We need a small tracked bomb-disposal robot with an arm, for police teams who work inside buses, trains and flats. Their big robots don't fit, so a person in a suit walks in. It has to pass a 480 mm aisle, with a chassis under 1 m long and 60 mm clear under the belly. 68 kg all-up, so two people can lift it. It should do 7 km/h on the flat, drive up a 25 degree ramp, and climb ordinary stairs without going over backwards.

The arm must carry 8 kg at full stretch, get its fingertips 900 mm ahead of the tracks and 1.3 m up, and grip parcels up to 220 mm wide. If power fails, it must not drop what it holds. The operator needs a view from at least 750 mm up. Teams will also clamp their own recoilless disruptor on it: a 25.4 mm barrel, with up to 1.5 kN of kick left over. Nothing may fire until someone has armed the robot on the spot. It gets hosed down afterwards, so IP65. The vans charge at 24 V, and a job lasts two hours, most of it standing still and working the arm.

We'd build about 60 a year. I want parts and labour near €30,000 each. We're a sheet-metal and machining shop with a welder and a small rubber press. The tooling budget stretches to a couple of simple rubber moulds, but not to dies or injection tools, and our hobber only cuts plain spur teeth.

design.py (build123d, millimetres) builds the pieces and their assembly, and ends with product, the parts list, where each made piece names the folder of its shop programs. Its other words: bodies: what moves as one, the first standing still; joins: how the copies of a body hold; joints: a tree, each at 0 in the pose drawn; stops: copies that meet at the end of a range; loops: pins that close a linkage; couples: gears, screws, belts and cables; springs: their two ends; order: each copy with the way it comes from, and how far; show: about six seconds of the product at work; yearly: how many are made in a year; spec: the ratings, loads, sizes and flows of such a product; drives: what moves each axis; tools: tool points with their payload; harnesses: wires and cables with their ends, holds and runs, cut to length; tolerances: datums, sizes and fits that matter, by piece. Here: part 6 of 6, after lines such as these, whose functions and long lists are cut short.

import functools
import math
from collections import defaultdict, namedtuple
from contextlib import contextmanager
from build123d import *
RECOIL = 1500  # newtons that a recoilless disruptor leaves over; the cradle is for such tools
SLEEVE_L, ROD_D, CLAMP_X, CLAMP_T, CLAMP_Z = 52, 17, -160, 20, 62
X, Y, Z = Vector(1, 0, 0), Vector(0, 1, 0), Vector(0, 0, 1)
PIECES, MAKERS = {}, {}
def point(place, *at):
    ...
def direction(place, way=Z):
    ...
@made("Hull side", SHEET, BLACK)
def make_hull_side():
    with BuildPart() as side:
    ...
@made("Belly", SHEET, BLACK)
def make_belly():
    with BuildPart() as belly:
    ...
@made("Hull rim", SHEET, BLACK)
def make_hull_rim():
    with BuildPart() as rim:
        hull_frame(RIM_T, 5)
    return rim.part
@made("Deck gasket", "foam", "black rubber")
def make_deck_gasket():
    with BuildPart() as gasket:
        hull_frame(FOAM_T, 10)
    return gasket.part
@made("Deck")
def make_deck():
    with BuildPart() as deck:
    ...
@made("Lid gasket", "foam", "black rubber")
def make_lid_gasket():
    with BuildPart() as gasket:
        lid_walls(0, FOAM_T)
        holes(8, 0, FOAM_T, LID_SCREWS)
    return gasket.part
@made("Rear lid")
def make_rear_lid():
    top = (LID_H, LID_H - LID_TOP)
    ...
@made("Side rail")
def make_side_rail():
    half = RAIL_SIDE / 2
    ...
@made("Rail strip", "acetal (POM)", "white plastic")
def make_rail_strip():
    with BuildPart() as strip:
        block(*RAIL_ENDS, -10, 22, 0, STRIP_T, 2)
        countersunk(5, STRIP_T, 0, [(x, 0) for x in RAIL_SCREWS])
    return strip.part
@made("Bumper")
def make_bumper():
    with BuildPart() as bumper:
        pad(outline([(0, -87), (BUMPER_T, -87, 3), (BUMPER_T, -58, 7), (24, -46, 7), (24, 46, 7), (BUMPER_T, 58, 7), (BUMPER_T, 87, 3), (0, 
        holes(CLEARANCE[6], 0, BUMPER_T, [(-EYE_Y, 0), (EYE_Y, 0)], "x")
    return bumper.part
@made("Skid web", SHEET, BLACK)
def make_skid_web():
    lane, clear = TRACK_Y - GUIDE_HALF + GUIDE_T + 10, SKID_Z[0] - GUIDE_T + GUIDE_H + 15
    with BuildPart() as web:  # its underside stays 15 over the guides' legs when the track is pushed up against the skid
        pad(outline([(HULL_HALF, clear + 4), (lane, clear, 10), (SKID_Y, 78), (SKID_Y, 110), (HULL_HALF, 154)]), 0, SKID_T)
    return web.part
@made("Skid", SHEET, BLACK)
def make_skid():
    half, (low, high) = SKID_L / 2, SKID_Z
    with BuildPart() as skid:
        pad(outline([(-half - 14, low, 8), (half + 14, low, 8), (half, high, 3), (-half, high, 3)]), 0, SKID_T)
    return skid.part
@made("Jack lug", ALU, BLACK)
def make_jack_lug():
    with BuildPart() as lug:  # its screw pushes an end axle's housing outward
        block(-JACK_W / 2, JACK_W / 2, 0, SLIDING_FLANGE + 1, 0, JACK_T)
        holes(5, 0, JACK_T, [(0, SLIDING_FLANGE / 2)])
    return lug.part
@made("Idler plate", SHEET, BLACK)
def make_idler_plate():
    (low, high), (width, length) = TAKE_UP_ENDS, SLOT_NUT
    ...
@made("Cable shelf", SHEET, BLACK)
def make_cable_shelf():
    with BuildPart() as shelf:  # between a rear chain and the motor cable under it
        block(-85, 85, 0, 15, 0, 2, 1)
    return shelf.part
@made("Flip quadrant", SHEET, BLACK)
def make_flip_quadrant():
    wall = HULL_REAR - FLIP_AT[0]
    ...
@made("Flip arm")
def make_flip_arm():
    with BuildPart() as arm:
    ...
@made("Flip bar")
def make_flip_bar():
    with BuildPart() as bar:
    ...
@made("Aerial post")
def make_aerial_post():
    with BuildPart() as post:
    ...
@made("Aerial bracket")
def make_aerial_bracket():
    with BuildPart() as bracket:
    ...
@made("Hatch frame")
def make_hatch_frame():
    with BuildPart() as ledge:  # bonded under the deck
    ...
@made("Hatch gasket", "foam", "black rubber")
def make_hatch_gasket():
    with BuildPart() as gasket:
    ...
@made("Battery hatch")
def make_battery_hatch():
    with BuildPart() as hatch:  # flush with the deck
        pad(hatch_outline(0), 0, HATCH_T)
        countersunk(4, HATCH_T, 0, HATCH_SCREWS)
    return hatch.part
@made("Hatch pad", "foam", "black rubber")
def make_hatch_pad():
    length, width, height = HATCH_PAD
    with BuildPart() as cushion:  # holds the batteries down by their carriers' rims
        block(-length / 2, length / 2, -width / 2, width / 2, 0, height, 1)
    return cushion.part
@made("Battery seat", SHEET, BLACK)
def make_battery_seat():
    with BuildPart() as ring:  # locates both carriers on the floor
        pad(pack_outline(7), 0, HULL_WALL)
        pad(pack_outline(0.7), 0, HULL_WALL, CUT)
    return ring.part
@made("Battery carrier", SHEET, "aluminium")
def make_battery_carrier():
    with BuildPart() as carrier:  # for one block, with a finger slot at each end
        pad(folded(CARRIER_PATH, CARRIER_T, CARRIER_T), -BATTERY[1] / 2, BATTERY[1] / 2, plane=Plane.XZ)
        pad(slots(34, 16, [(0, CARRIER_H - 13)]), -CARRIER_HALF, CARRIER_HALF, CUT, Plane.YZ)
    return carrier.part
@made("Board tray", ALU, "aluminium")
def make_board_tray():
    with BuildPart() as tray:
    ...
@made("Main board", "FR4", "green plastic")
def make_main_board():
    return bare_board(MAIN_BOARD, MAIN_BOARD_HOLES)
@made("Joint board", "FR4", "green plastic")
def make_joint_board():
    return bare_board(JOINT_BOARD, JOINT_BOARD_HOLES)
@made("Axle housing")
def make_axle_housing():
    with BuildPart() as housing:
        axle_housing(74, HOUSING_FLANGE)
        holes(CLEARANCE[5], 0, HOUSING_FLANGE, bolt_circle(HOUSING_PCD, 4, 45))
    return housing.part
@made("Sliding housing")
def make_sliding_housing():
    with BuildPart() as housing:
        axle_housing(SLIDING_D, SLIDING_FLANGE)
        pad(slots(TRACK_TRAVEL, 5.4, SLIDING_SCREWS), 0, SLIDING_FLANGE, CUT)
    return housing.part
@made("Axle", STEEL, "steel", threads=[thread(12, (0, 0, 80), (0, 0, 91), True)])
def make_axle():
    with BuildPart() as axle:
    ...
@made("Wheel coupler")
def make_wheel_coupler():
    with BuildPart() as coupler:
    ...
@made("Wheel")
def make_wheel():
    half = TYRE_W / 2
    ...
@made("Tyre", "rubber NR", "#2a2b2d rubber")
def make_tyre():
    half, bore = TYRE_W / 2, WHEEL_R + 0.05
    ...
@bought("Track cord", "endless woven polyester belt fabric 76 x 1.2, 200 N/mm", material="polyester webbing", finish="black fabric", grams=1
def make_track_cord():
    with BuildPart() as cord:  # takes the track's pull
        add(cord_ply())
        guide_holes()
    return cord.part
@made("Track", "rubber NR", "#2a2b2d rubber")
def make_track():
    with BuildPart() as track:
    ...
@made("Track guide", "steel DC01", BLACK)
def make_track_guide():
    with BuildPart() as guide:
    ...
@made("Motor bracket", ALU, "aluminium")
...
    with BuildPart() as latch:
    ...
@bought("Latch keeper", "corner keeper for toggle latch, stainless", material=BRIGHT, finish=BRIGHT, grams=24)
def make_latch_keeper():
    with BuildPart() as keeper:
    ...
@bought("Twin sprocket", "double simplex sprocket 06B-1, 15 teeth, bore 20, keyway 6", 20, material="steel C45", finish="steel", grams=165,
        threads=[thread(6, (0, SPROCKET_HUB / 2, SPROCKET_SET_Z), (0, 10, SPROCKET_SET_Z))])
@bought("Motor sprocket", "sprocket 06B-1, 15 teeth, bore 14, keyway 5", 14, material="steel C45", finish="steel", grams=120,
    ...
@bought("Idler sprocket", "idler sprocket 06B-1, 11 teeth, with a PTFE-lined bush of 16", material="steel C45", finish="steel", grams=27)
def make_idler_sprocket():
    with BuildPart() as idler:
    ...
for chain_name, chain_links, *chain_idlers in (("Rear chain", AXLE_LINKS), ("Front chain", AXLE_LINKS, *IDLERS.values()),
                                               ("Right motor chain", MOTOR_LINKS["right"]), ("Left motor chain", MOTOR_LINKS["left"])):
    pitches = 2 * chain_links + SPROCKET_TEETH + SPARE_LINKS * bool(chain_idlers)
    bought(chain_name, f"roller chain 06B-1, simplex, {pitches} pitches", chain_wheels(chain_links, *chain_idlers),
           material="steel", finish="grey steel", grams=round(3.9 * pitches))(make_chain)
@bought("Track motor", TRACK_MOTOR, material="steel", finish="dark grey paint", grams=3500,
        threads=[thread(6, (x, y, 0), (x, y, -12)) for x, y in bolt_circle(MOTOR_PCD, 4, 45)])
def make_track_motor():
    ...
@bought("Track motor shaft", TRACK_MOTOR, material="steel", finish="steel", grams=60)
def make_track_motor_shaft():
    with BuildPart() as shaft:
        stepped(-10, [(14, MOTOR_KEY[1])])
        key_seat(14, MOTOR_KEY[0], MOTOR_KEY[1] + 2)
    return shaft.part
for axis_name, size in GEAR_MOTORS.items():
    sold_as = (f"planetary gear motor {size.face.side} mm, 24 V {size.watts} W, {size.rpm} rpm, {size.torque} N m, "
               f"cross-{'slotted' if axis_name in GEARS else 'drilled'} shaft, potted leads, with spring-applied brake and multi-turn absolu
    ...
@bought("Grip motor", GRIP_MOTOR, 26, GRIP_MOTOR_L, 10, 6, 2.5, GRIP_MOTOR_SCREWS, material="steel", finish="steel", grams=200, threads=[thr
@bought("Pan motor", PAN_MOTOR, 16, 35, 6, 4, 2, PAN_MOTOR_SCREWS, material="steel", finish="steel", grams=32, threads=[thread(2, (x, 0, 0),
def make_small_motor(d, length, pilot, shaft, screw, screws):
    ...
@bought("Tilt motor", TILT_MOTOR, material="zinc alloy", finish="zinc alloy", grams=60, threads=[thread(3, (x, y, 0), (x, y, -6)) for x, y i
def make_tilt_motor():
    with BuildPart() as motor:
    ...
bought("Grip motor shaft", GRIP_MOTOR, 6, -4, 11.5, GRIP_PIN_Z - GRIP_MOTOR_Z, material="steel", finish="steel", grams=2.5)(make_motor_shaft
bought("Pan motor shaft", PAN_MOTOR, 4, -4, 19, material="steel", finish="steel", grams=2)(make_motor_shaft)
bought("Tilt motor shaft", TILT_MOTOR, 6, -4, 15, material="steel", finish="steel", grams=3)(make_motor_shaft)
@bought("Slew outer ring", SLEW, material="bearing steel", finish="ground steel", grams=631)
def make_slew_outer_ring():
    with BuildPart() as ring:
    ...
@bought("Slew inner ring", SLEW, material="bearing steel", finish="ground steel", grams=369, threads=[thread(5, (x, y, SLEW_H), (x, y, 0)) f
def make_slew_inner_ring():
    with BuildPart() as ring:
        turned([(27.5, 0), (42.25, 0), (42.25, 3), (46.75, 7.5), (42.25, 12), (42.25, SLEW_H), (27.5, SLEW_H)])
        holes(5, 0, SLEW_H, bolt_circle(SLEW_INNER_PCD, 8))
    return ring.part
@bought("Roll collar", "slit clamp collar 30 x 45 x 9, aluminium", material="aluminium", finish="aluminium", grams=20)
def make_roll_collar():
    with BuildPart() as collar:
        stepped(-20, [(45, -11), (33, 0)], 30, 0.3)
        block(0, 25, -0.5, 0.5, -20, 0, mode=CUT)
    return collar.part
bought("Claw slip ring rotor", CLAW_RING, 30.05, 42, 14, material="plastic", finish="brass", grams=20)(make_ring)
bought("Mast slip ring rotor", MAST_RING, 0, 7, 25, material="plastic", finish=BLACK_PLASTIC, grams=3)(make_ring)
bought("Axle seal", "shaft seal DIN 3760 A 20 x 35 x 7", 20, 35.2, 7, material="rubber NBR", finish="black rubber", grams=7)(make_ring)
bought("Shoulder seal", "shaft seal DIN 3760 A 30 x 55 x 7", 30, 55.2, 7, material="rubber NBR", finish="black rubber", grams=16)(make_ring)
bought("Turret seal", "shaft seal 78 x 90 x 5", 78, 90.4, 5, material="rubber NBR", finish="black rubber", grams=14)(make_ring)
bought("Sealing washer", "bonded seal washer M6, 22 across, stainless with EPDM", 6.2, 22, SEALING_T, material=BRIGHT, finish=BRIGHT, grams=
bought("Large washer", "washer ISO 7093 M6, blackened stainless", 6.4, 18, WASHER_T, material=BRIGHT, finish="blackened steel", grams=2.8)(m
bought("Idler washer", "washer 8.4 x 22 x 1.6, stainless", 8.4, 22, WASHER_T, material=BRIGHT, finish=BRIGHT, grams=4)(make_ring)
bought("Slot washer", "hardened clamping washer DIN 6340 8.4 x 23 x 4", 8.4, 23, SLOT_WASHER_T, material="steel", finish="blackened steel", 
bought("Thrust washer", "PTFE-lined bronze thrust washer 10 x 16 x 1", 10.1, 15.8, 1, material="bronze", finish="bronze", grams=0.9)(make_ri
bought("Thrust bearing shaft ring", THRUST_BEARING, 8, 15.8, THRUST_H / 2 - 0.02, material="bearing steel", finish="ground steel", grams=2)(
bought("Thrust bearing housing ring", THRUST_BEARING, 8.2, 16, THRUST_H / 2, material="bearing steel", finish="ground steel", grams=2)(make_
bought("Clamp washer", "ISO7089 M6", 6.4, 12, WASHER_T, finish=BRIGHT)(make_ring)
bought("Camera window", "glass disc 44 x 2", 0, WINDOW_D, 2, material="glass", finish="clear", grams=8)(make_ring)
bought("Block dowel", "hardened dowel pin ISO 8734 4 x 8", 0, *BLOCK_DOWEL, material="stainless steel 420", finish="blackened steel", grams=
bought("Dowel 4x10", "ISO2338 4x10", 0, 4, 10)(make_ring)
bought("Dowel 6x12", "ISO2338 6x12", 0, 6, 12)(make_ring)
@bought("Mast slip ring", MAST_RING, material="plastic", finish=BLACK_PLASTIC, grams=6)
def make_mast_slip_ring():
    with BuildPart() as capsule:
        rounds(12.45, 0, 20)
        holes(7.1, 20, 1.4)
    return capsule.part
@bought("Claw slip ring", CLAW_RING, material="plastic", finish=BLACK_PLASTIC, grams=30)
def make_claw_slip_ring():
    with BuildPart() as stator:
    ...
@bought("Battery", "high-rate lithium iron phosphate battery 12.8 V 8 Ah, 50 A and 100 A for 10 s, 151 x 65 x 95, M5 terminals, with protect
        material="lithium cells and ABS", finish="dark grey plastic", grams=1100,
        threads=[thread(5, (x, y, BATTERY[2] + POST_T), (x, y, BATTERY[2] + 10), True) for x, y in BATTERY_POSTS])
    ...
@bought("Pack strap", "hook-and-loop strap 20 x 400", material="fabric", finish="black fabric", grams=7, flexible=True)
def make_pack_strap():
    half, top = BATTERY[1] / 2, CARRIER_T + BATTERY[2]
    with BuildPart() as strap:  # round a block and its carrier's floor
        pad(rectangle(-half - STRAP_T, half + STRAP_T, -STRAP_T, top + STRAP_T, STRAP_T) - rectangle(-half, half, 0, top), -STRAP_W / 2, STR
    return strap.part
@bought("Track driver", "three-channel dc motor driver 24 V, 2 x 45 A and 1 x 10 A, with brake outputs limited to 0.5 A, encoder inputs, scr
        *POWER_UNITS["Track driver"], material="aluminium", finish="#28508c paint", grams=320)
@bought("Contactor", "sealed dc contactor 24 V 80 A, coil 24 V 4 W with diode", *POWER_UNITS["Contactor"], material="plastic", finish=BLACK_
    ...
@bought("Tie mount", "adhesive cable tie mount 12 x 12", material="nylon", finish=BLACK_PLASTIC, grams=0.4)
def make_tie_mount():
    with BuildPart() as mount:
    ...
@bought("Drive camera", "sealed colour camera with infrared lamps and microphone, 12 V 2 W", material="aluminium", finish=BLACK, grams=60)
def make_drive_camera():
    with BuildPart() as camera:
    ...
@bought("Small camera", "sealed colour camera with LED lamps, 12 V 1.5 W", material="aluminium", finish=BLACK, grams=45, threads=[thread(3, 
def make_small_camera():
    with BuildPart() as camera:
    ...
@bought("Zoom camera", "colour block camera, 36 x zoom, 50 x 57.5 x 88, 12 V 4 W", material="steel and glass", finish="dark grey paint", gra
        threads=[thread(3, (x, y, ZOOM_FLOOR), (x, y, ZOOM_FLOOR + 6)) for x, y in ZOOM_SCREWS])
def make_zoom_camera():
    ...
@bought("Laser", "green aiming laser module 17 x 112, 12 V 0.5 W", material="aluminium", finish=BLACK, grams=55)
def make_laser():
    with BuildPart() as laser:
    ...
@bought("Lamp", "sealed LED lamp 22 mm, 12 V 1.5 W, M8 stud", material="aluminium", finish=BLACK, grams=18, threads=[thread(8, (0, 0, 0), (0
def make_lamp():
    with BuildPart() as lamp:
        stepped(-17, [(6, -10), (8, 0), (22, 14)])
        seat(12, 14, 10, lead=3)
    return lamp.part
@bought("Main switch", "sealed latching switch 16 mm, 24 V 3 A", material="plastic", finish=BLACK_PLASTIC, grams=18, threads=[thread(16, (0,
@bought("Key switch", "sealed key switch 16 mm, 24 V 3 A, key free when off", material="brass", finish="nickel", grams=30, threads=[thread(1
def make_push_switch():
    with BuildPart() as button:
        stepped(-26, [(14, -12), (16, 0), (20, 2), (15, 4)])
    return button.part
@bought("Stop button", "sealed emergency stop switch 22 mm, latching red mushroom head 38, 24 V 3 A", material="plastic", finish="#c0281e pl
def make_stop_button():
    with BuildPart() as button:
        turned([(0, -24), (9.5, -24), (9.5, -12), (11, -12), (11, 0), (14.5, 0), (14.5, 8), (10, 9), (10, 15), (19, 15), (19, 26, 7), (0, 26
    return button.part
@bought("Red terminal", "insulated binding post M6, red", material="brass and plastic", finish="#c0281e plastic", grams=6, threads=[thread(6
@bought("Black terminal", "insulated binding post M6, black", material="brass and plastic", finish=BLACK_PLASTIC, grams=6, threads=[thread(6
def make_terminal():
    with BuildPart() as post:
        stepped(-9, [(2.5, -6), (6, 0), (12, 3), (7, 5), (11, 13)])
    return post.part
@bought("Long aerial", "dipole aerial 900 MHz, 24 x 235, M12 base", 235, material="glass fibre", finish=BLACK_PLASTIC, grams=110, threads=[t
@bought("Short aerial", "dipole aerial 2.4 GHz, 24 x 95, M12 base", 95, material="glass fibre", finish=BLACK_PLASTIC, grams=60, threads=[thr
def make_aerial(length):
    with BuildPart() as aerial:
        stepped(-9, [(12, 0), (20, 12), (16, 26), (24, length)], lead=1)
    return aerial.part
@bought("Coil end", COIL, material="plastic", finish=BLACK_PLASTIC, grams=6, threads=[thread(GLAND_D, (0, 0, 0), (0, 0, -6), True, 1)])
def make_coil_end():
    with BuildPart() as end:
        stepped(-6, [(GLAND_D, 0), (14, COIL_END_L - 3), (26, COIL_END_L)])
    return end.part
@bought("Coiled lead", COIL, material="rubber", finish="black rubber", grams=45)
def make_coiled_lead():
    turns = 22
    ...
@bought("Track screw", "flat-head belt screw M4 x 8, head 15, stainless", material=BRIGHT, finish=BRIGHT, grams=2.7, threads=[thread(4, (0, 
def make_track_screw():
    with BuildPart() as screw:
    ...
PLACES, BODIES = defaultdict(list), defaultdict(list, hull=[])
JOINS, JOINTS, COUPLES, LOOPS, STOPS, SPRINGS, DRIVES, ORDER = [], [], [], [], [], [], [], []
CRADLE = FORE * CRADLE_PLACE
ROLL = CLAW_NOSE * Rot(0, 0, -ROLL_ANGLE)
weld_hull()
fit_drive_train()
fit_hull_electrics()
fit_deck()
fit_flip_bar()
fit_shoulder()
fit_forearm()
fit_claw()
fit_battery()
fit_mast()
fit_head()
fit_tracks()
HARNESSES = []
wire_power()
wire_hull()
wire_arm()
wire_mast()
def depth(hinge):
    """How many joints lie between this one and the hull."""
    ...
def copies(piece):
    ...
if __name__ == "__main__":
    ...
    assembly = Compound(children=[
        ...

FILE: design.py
        *copies("Main switch"),  # Main switch
        *copies("Key switch"),  # Key switch
        *copies("Stop button"),  # Stop button
        *copies("Small gland"),  # Small gland
        *copies("Track driver"),  # Track driver
        *copies("Cap screw M4x8"),  # Cap screw M4x8
        *copies("Contactor"),  # Contactor
        *copies("Fuse box"),  # Fuse box
        *copies("Radio"),  # Radio
        *copies("Standoff"),  # Standoff
        *copies("Joint board"),  # Joint board
        *copies("Button screw M3x5"),  # Button screw M3x5
        *copies("Board tray"),  # Board tray
        *copies("Button screw M4x10"),  # Button screw M4x10
        *copies("Main board"),  # Main board
        *copies("Deck gasket"),  # Deck gasket
        *copies("Shim ring 5x1"),  # Shim ring 5x1
        *copies("Turret case"),  # Turret case
        *copies("Dowel 4x10"),  # Dowel 4x10
        *copies("Big worm"),  # Big worm
        *copies("Bearing block 35"),  # Bearing block 35
        *copies("Bearing 7001 inner ring"),  # Bearing 7001 inner ring
        *copies("Bearing 7001 outer ring"),  # Bearing 7001 outer ring
        *copies("Shim ring 20x0.5"),  # Shim ring 20x0.5
        *copies("Turret motor"),  # Turret motor
        *copies("Turret motor shaft"),  # Turret motor shaft
        *copies("Cap screw M3x25"),  # Cap screw M3x25
        *copies("Spring pin 3x16"),  # Spring pin 3x16
        *copies("Block dowel"),  # Block dowel
        *copies("Turret worm wheel"),  # Turret worm wheel
        *copies("Cap screw M4x10"),  # Cap screw M4x10
        *copies("Slew outer ring"),  # Slew outer ring
        *copies("Slew inner ring"),  # Slew inner ring
        *copies("Cap screw M5x16"),  # Cap screw M5x16
        *copies("Turret spindle"),  # Turret spindle
        *copies("Key 8x7x15"),  # Key 8x7x15
        *copies("Spacer ring 30x7.3"),  # Spacer ring 30x7.3
        *copies("Turret cover"),  # Turret cover
        *copies("Button screw M4x8"),  # Button screw M4x8
        *copies("Deck"),  # Deck
        *copies("Sunk screw M6x16"),  # Sunk screw M6x16
        *copies("Turret seal"),  # Turret seal
        *copies("Hatch frame"),  # Hatch frame
        *copies("Vent"),  # Vent
        *copies("Clamp washer"),  # Clamp washer
        *copies("Cap screw M6x6"),  # Cap screw M6x6
        *copies("Turret disc"),  # Turret disc
        *copies("Cap screw M5x25"),  # Cap screw M5x25
        *copies("Aerial post"),  # Aerial post
        *copies("Button screw M5x12"),  # Button screw M5x12
        *copies("Spindle grommet"),  # Spindle grommet
        *copies("Plug box"),  # Plug box
        *copies("Motor socket"),  # Motor socket
        *copies("Arm socket"),  # Arm socket
        *copies("Plug box lid"),  # Plug box lid
        *copies("Cap screw M3x50"),  # Cap screw M3x50
        *copies("Side rail"),  # Side rail
        *copies("Spacer ring 5x18"),  # Spacer ring 5x18
        *copies("Rail strip"),  # Rail strip
        *copies("Sunk screw M5x40"),  # Sunk screw M5x40
        *copies("Latch keeper"),  # Latch keeper
        *copies("Deck latch"),  # Deck latch
        *copies("Button screw M4x6"),  # Button screw M4x6
        *copies("Aerial bracket"),  # Aerial bracket
        *copies("Cap screw M6x16"),  # Cap screw M6x16
        *copies("Long aerial"),  # Long aerial
        *copies("Short aerial"),  # Short aerial
        *copies("Flip bar"),  # Flip bar
        *copies("Flip arm"),  # Flip arm
        *copies("Button screw M8x20"),  # Button screw M8x20
        *copies("Nylon washer 10.5x1"),  # Nylon washer 10.5x1
        *copies("Spacer ring 8x11"),  # Spacer ring 8x11
        *copies("Lock pin"),  # Lock pin
        *copies("Nylon washer 10.5x2"),  # Nylon washer 10.5x2
        *copies("Nylon washer 6.4x2"),  # Nylon washer 6.4x2
        *copies("Cap screw M6x20"),  # Cap screw M6x20
        *copies("Upper arm tube"),  # Upper arm tube
        *copies("Shoulder hub"),  # Shoulder hub
        *copies("Large washer"),  # Large washer
        *copies("Button screw M6x14"),  # Button screw M6x14
        *copies("Sunk screw M4x12"),  # Sunk screw M4x12
        *copies("Front strip"),  # Front strip
        *copies("Bus gland"),  # Bus gland
        *copies("Shoulder shaft"),  # Shoulder shaft
        *copies("Key 8x7x36"),  # Key 8x7x36
        *copies("Spacer ring 30x4"),  # Spacer ring 30x4
        *copies("Shoulder case"),  # Shoulder case
        *copies("Bearing 6006 inner ring"),  # Bearing 6006 inner ring
        *copies("Bearing 6006 outer ring"),  # Bearing 6006 outer ring
        *copies("Bearing retainer"),  # Bearing retainer
        *copies("Dowel 6x12"),  # Dowel 6x12
        *copies("Shoulder worm"),  # Shoulder worm
        *copies("Bearing block 42"),  # Bearing block 42
        *copies("Bearing 7202 inner ring"),  # Bearing 7202 inner ring
        *copies("Bearing 7202 outer ring"),  # Bearing 7202 outer ring
        *copies("Shim ring 25x0.5"),  # Shim ring 25x0.5
        *copies("Shoulder motor"),  # Shoulder motor
        *copies("Shoulder motor shaft"),  # Shoulder motor shaft
        *copies("Spring pin 4x20"),  # Spring pin 4x20
        *copies("Shoulder worm wheel"),  # Shoulder worm wheel
        *copies("Shoulder stand"),  # Shoulder stand
        *copies("Shoulder seal"),  # Shoulder seal
        *copies("Shaft grommet"),  # Shaft grommet
        *copies("Key 8x7x27"),  # Key 8x7x27
        *copies("Shaft cap"),  # Shaft cap
        *copies("Sunk screw M8x20"),  # Sunk screw M8x20
        *copies("Shoulder cover"),  # Shoulder cover
        *copies("Button screw M4x14"),  # Button screw M4x14
        *copies("Cap screw M8x20"),  # Cap screw M8x20
        *copies("Lamp"),  # Lamp
        *copies("Crank block"),  # Crank block
        *copies("Button screw M4x12"),  # Button screw M4x12
        *copies("Left cheek"),  # Left cheek
        *copies("Forearm"),  # Forearm
        *copies("Gland"),  # Gland
        *copies("Port cap"),  # Port cap
        *copies("Lead clamp"),  # Lead clamp
        *copies("Button screw M4x4"),  # Button screw M4x4
        *copies("Bearing 16006 inner ring"),  # Bearing 16006 inner ring
        *copies("Bearing 16006 outer ring"),  # Bearing 16006 outer ring
        *copies("Bearing 6804 inner ring"),  # Bearing 6804 inner ring
        *copies("Bearing 6804 outer ring"),  # Bearing 6804 outer ring
        *copies("Elbow motor"),  # Elbow motor
        *copies("Elbow motor shaft"),  # Elbow motor shaft
        *copies("Elbow worm wheel"),  # Elbow worm wheel
        *copies("Sunk screw M4x8"),  # Sunk screw M4x8
        *copies("Small worm"),  # Small worm
        *copies("Bearing block 28"),  # Bearing block 28
        *copies("Bearing 7900 inner ring"),  # Bearing 7900 inner ring
        *copies("Bearing 7900 outer ring"),  # Bearing 7900 outer ring
        *copies("Shim ring 16x0.5"),  # Shim ring 16x0.5
        *copies("Wrist motor"),  # Wrist motor
        *copies("Wrist motor shaft"),  # Wrist motor shaft
        *copies("Cap screw M2.5x20"),  # Cap screw M2.5x20
        *copies("Spring pin 2.5x12"),  # Spring pin 2.5x12
        *copies("Wrist worm wheel"),  # Wrist worm wheel
        *copies("Sunk screw M3x12"),  # Sunk screw M3x12
        *copies("Cradle plate"),  # Cradle plate
        *copies("Cradle foot"),  # Cradle foot
        *copies("Cradle sleeve"),  # Cradle sleeve
        *copies("Cradle rod"),  # Cradle rod
        *copies("Spring pin 5x24"),  # Spring pin 5x24
        *copies("Laser"),  # Laser
        *copies("Set screw M4x4"),  # Set screw M4x4
        *copies("Tool clamp"),  # Tool clamp
        *copies("Cap screw M6x30"),  # Cap screw M6x30
        *copies("Clamp lever"),  # Clamp lever
        *copies("Small camera"),  # Small camera
        *copies("Button screw M6x25"),  # Button screw M6x25
        *copies("Elbow shaft"),  # Elbow shaft
        *copies("Key 8x7x18"),  # Key 8x7x18
        *copies("Elbow plate"),  # Elbow plate
        *copies("Wrist plate"),  # Wrist plate
        *copies("O-ring 23.3x2"),  # O-ring 23.3x2
        *copies("Wrist shaft"),  # Wrist shaft
        *copies("Key 6x6x22"),  # Key 6x6x22
        *copies("Forearm lid"),  # Forearm lid
        *copies("Sunk screw M3x10"),  # Sunk screw M3x10
        *copies("Spacer ring 30x2.5"),  # Spacer ring 30x2.5
        *copies("O-ring 35.8x2"),  # O-ring 35.8x2
        *copies("Spacer ring 25x1.5"),  # Spacer ring 25x1.5
        *copies("Key 8x7x16"),  # Key 8x7x16
        *copies("Right cheek"),  # Right cheek
        *copies("Cap screw M8x70"),  # Cap screw M8x70
        *copies("Cable clip"),  # Cable clip
        *copies("Access plate"),  # Access plate
        *copies("Button screw M3x6"),  # Button screw M3x6
        *copies("Claw body"),  # Claw body
        *copies("Sunk screw M5x10"),  # Sunk screw M5x10
        *copies("Guard post"),  # Guard post
        *copies("Spacer ring 20x2.5"),  # Spacer ring 20x2.5
        *copies("Spacer ring 20x5"),  # Spacer ring 20x5
        *copies("Cable guard"),  # Cable guard
        *copies("Post grommet"),  # Post grommet
        *copies("Claw head"),  # Claw head
        *copies("Roll spindle"),  # Roll spindle
        *copies("Bearing 3806 inner ring"),  # Bearing 3806 inner ring
        *copies("Bearing 3806 outer ring"),  # Bearing 3806 outer ring
        *copies("Roll collar"),  # Roll collar
        *copies("Claw slip ring"),  # Claw slip ring
        *copies("Claw slip ring rotor"),  # Claw slip ring rotor
        *copies("Roll bracket"),  # Roll bracket
        *copies("Roll motor"),  # Roll motor
        *copies("Roll motor shaft"),  # Roll motor shaft
        *copies("Button screw M3x16"),  # Button screw M3x16
        *copies("Spring pin 3x22"),  # Spring pin 3x22
        *copies("Cap screw M4x25"),  # Cap screw M4x25
        *copies("Grip motor"),  # Grip motor
        *copies("Grip motor shaft"),  # Grip motor shaft
        *copies("Thrust plate"),  # Thrust plate
        *copies("Thrust washer"),  # Thrust washer
        *copies("Grip screw"),  # Grip screw
        *copies("Spring pin 2.5x14"),  # Spring pin 2.5x14
        *copies("Thrust bearing shaft ring"),  # Thrust bearing shaft ring
        *copies("Thrust bearing housing ring"),  # Thrust bearing housing ring
        *copies("Palm"),  # Palm
        *copies("Cap screw M2.5x25"),  # Cap screw M2.5x25
        *copies("Cap screw M4x20"),  # Cap screw M4x20
        *copies("Grip nut"),  # Grip nut
        *copies("Nut pin"),  # Nut pin
        *copies("Finger"),  # Finger
        *copies("Finger spacer"),  # Finger spacer
        *copies("Finger link"),  # Finger link
        *copies("Spacer ring 8x8.4"),  # Spacer ring 8x8.4
        *copies("Spacer ring 6x5.1"),  # Spacer ring 6x5.1
        *copies("Jaw tip"),  # Jaw tip
        *copies("Jaw pad"),  # Jaw pad
        *copies("Tip pin"),  # Tip pin
        *copies("E-clip 4"),  # E-clip 4
        *copies("Palm plate"),  # Palm plate
        *copies("Finger pin"),  # Finger pin
        *copies("E-clip 6"),  # E-clip 6
        *copies("Palm pin"),  # Palm pin
        *copies("Claw cover"),  # Claw cover
        *copies("Cap screw M3x10"),  # Cap screw M3x10
        *copies("Battery carrier"),  # Battery carrier
        *copies("Battery"),  # Battery
        *copies("Pack strap"),  # Pack strap
        *copies("Flange nut M5"),  # Flange nut M5
        *copies("Hatch gasket"),  # Hatch gasket
        *copies("Shim ring 4x1"),  # Shim ring 4x1
        *copies("Battery hatch"),  # Battery hatch
        *copies("Hatch pad"),  # Hatch pad
        *copies("Lid gasket"),  # Lid gasket
        *copies("Rear lid"),  # Rear lid
        *copies("Mast gland"),  # Mast gland
        *copies("Tall port cap"),  # Tall port cap
        *copies("Red terminal"),  # Red terminal
        *copies("Black terminal"),  # Black terminal
        *copies("Sunk screw M4x25"),  # Sunk screw M4x25
        *copies("Mast foot"),  # Mast foot
        *copies("Right mast cheek"),  # Right mast cheek
        *copies("Sunk screw M4x20"),  # Sunk screw M4x20
        *copies("Left mast cheek"),  # Left mast cheek
        *copies("Clinch nut"),  # Clinch nut
        *copies("Mast stop"),  # Mast stop
        *copies("Button screw M5x16"),  # Button screw M5x16
        *copies("Mast tube"),  # Mast tube
        *copies("Coil guide"),  # Coil guide
        *copies("Thumb screw"),  # Thumb screw
        *copies("Spring pin 5x40"),  # Spring pin 5x40
        *copies("Mast slide"),  # Mast slide
        *copies("Mast shoe"),  # Mast shoe
        *copies("Spring pin 5x50"),  # Spring pin 5x50
        *copies("Mast collar"),  # Mast collar
        *copies("Fold lever"),  # Fold lever
        *copies("Pan block"),  # Pan block
        *copies("Coil end"),  # Coil end
        *copies("Coiled lead"),  # Coiled lead
        *copies("Pan neck"),  # Pan neck
        *copies("Button screw M5x8"),  # Button screw M5x8
        *copies("Yoke base"),  # Yoke base
        *copies("Button screw M3x3"),  # Button screw M3x3
        *copies("Pan gear"),  # Pan gear
        *copies("Mast slip ring"),  # Mast slip ring
        *copies("Mast slip ring rotor"),  # Mast slip ring rotor
        *copies("Yoke lid"),  # Yoke lid
        *copies("Pan motor"),  # Pan motor
        *copies("Pan motor shaft"),  # Pan motor shaft
        *copies("Cap screw M2x6"),  # Cap screw M2x6
        *copies("Pan pinion"),  # Pan pinion
        *copies("Set screw M3x4"),  # Set screw M3x4
        *copies("Camera case"),  # Camera case
        *copies("Camera window"),  # Camera window
        *copies("Tilt hub"),  # Tilt hub
        *copies("Zoom camera"),  # Zoom camera
        *copies("Button screw M3x12"),  # Button screw M3x12
        *copies("Right yoke arm"),  # Right yoke arm
        *copies("Tilt motor"),  # Tilt motor
        *copies("Tilt motor shaft"),  # Tilt motor shaft
        *copies("Sunk screw M3x6"),  # Sunk screw M3x6
        *copies("O-ring 6x1.8"),  # O-ring 6x1.8
        *copies("Set screw M4x16"),  # Set screw M4x16
        *copies("O-ring 12x1.8"),  # O-ring 12x1.8
        *copies("Left yoke arm"),  # Left yoke arm
        *copies("Tilt trunnion"),  # Tilt trunnion
        *copies("Tapping screw 2.9x13"),  # Tapping screw 2.9x13
        *copies("Button screw M3x10"),  # Button screw M3x10
        *copies("Yoke bridge"),  # Yoke bridge
        *copies("Yoke cover"),  # Yoke cover
        *copies("Tapping screw 2.9x9.5"),  # Tapping screw 2.9x9.5
        *copies("Camera back"),  # Camera back
        *copies("Wheel coupler"),  # Wheel coupler
        *copies("Wheel"),  # Wheel
        *copies("Button screw M6x12"),  # Button screw M6x12
        *copies("Tyre"),  # Tyre
        *copies("Wheel nut"),  # Wheel nut
        *copies("Lynch pin"),  # Lynch pin
        *copies("Track guide"),  # Track guide
        *copies("Track cord"),  # Track cord
        *copies("Track"),  # Track
        *copies("Track screw"),  # Track screw
    ])

product = {
    "name": "Tracked bomb-disposal robot with turret arm",
    "yearly": 60,
    "pieces": {name: PIECES[name] for name in PLACES},
    "bodies": BODIES,
    "joins": JOINS,
    "joints": sorted(JOINTS, key=depth),
    "stops": STOPS,
    "loops": LOOPS,
    "couples": COUPLES,
    "drives": DRIVES,
    "tools": [{"on": "Palm-1", "at": point(ROLL, 0, 0, 184), "payload_kg": 8}],
    "harnesses": HARNESSES,
    "springs": SPRINGS,
    "order": ORDER,
    # The dowel holes of these pairs get their last ream with the pair lined up and screwed together
    "tolerances": {"together": [["Turret case", "Turret cover"], ["Shoulder case", "Shoulder cover"],
                                ["Forearm", "Elbow plate"], ["Forearm", "Wrist plate"], ["Forearm", "Cradle foot"]]},
    "show": [
        {"move": {"right rear wheel": 180, "left rear wheel": 180, "pan": 40, "tilt": 15}, "seconds": 1},
        {"move": {"turret": 15, "shoulder": -65, "elbow": 35, "wrist": 10, "roll": -40, "grip": 14, "pan": 0, "tilt": -10}, "seconds": 1.8},
        {"move": {"grip": -5}, "seconds": 0.7},
        {"move": {"turret": 70, "shoulder": -10, "elbow": 45, "wrist": 20, "roll": 140, "pan": 60, "tilt": 30}, "seconds": 1.8},
        {"move": {"turret": 0, "shoulder": 0, "elbow": 0, "wrist": 0, "roll": 0, "grip": 0, "pan": 0, "tilt": 0, "right rear wheel": 0, "left rear wheel": 0}, "seconds": 1.5}],
    "spec": {"grams": 68000, "volts": 24, "ip": 65, "run_hours": 2,
             "loads": [{"on": "Tool clamp-1", "newtons": RECOIL, "way": direction(CRADLE, -X), "at": point(CRADLE, CLAMP_X + CLAMP_T / 2, 0, CLAMP_Z)}]},
}
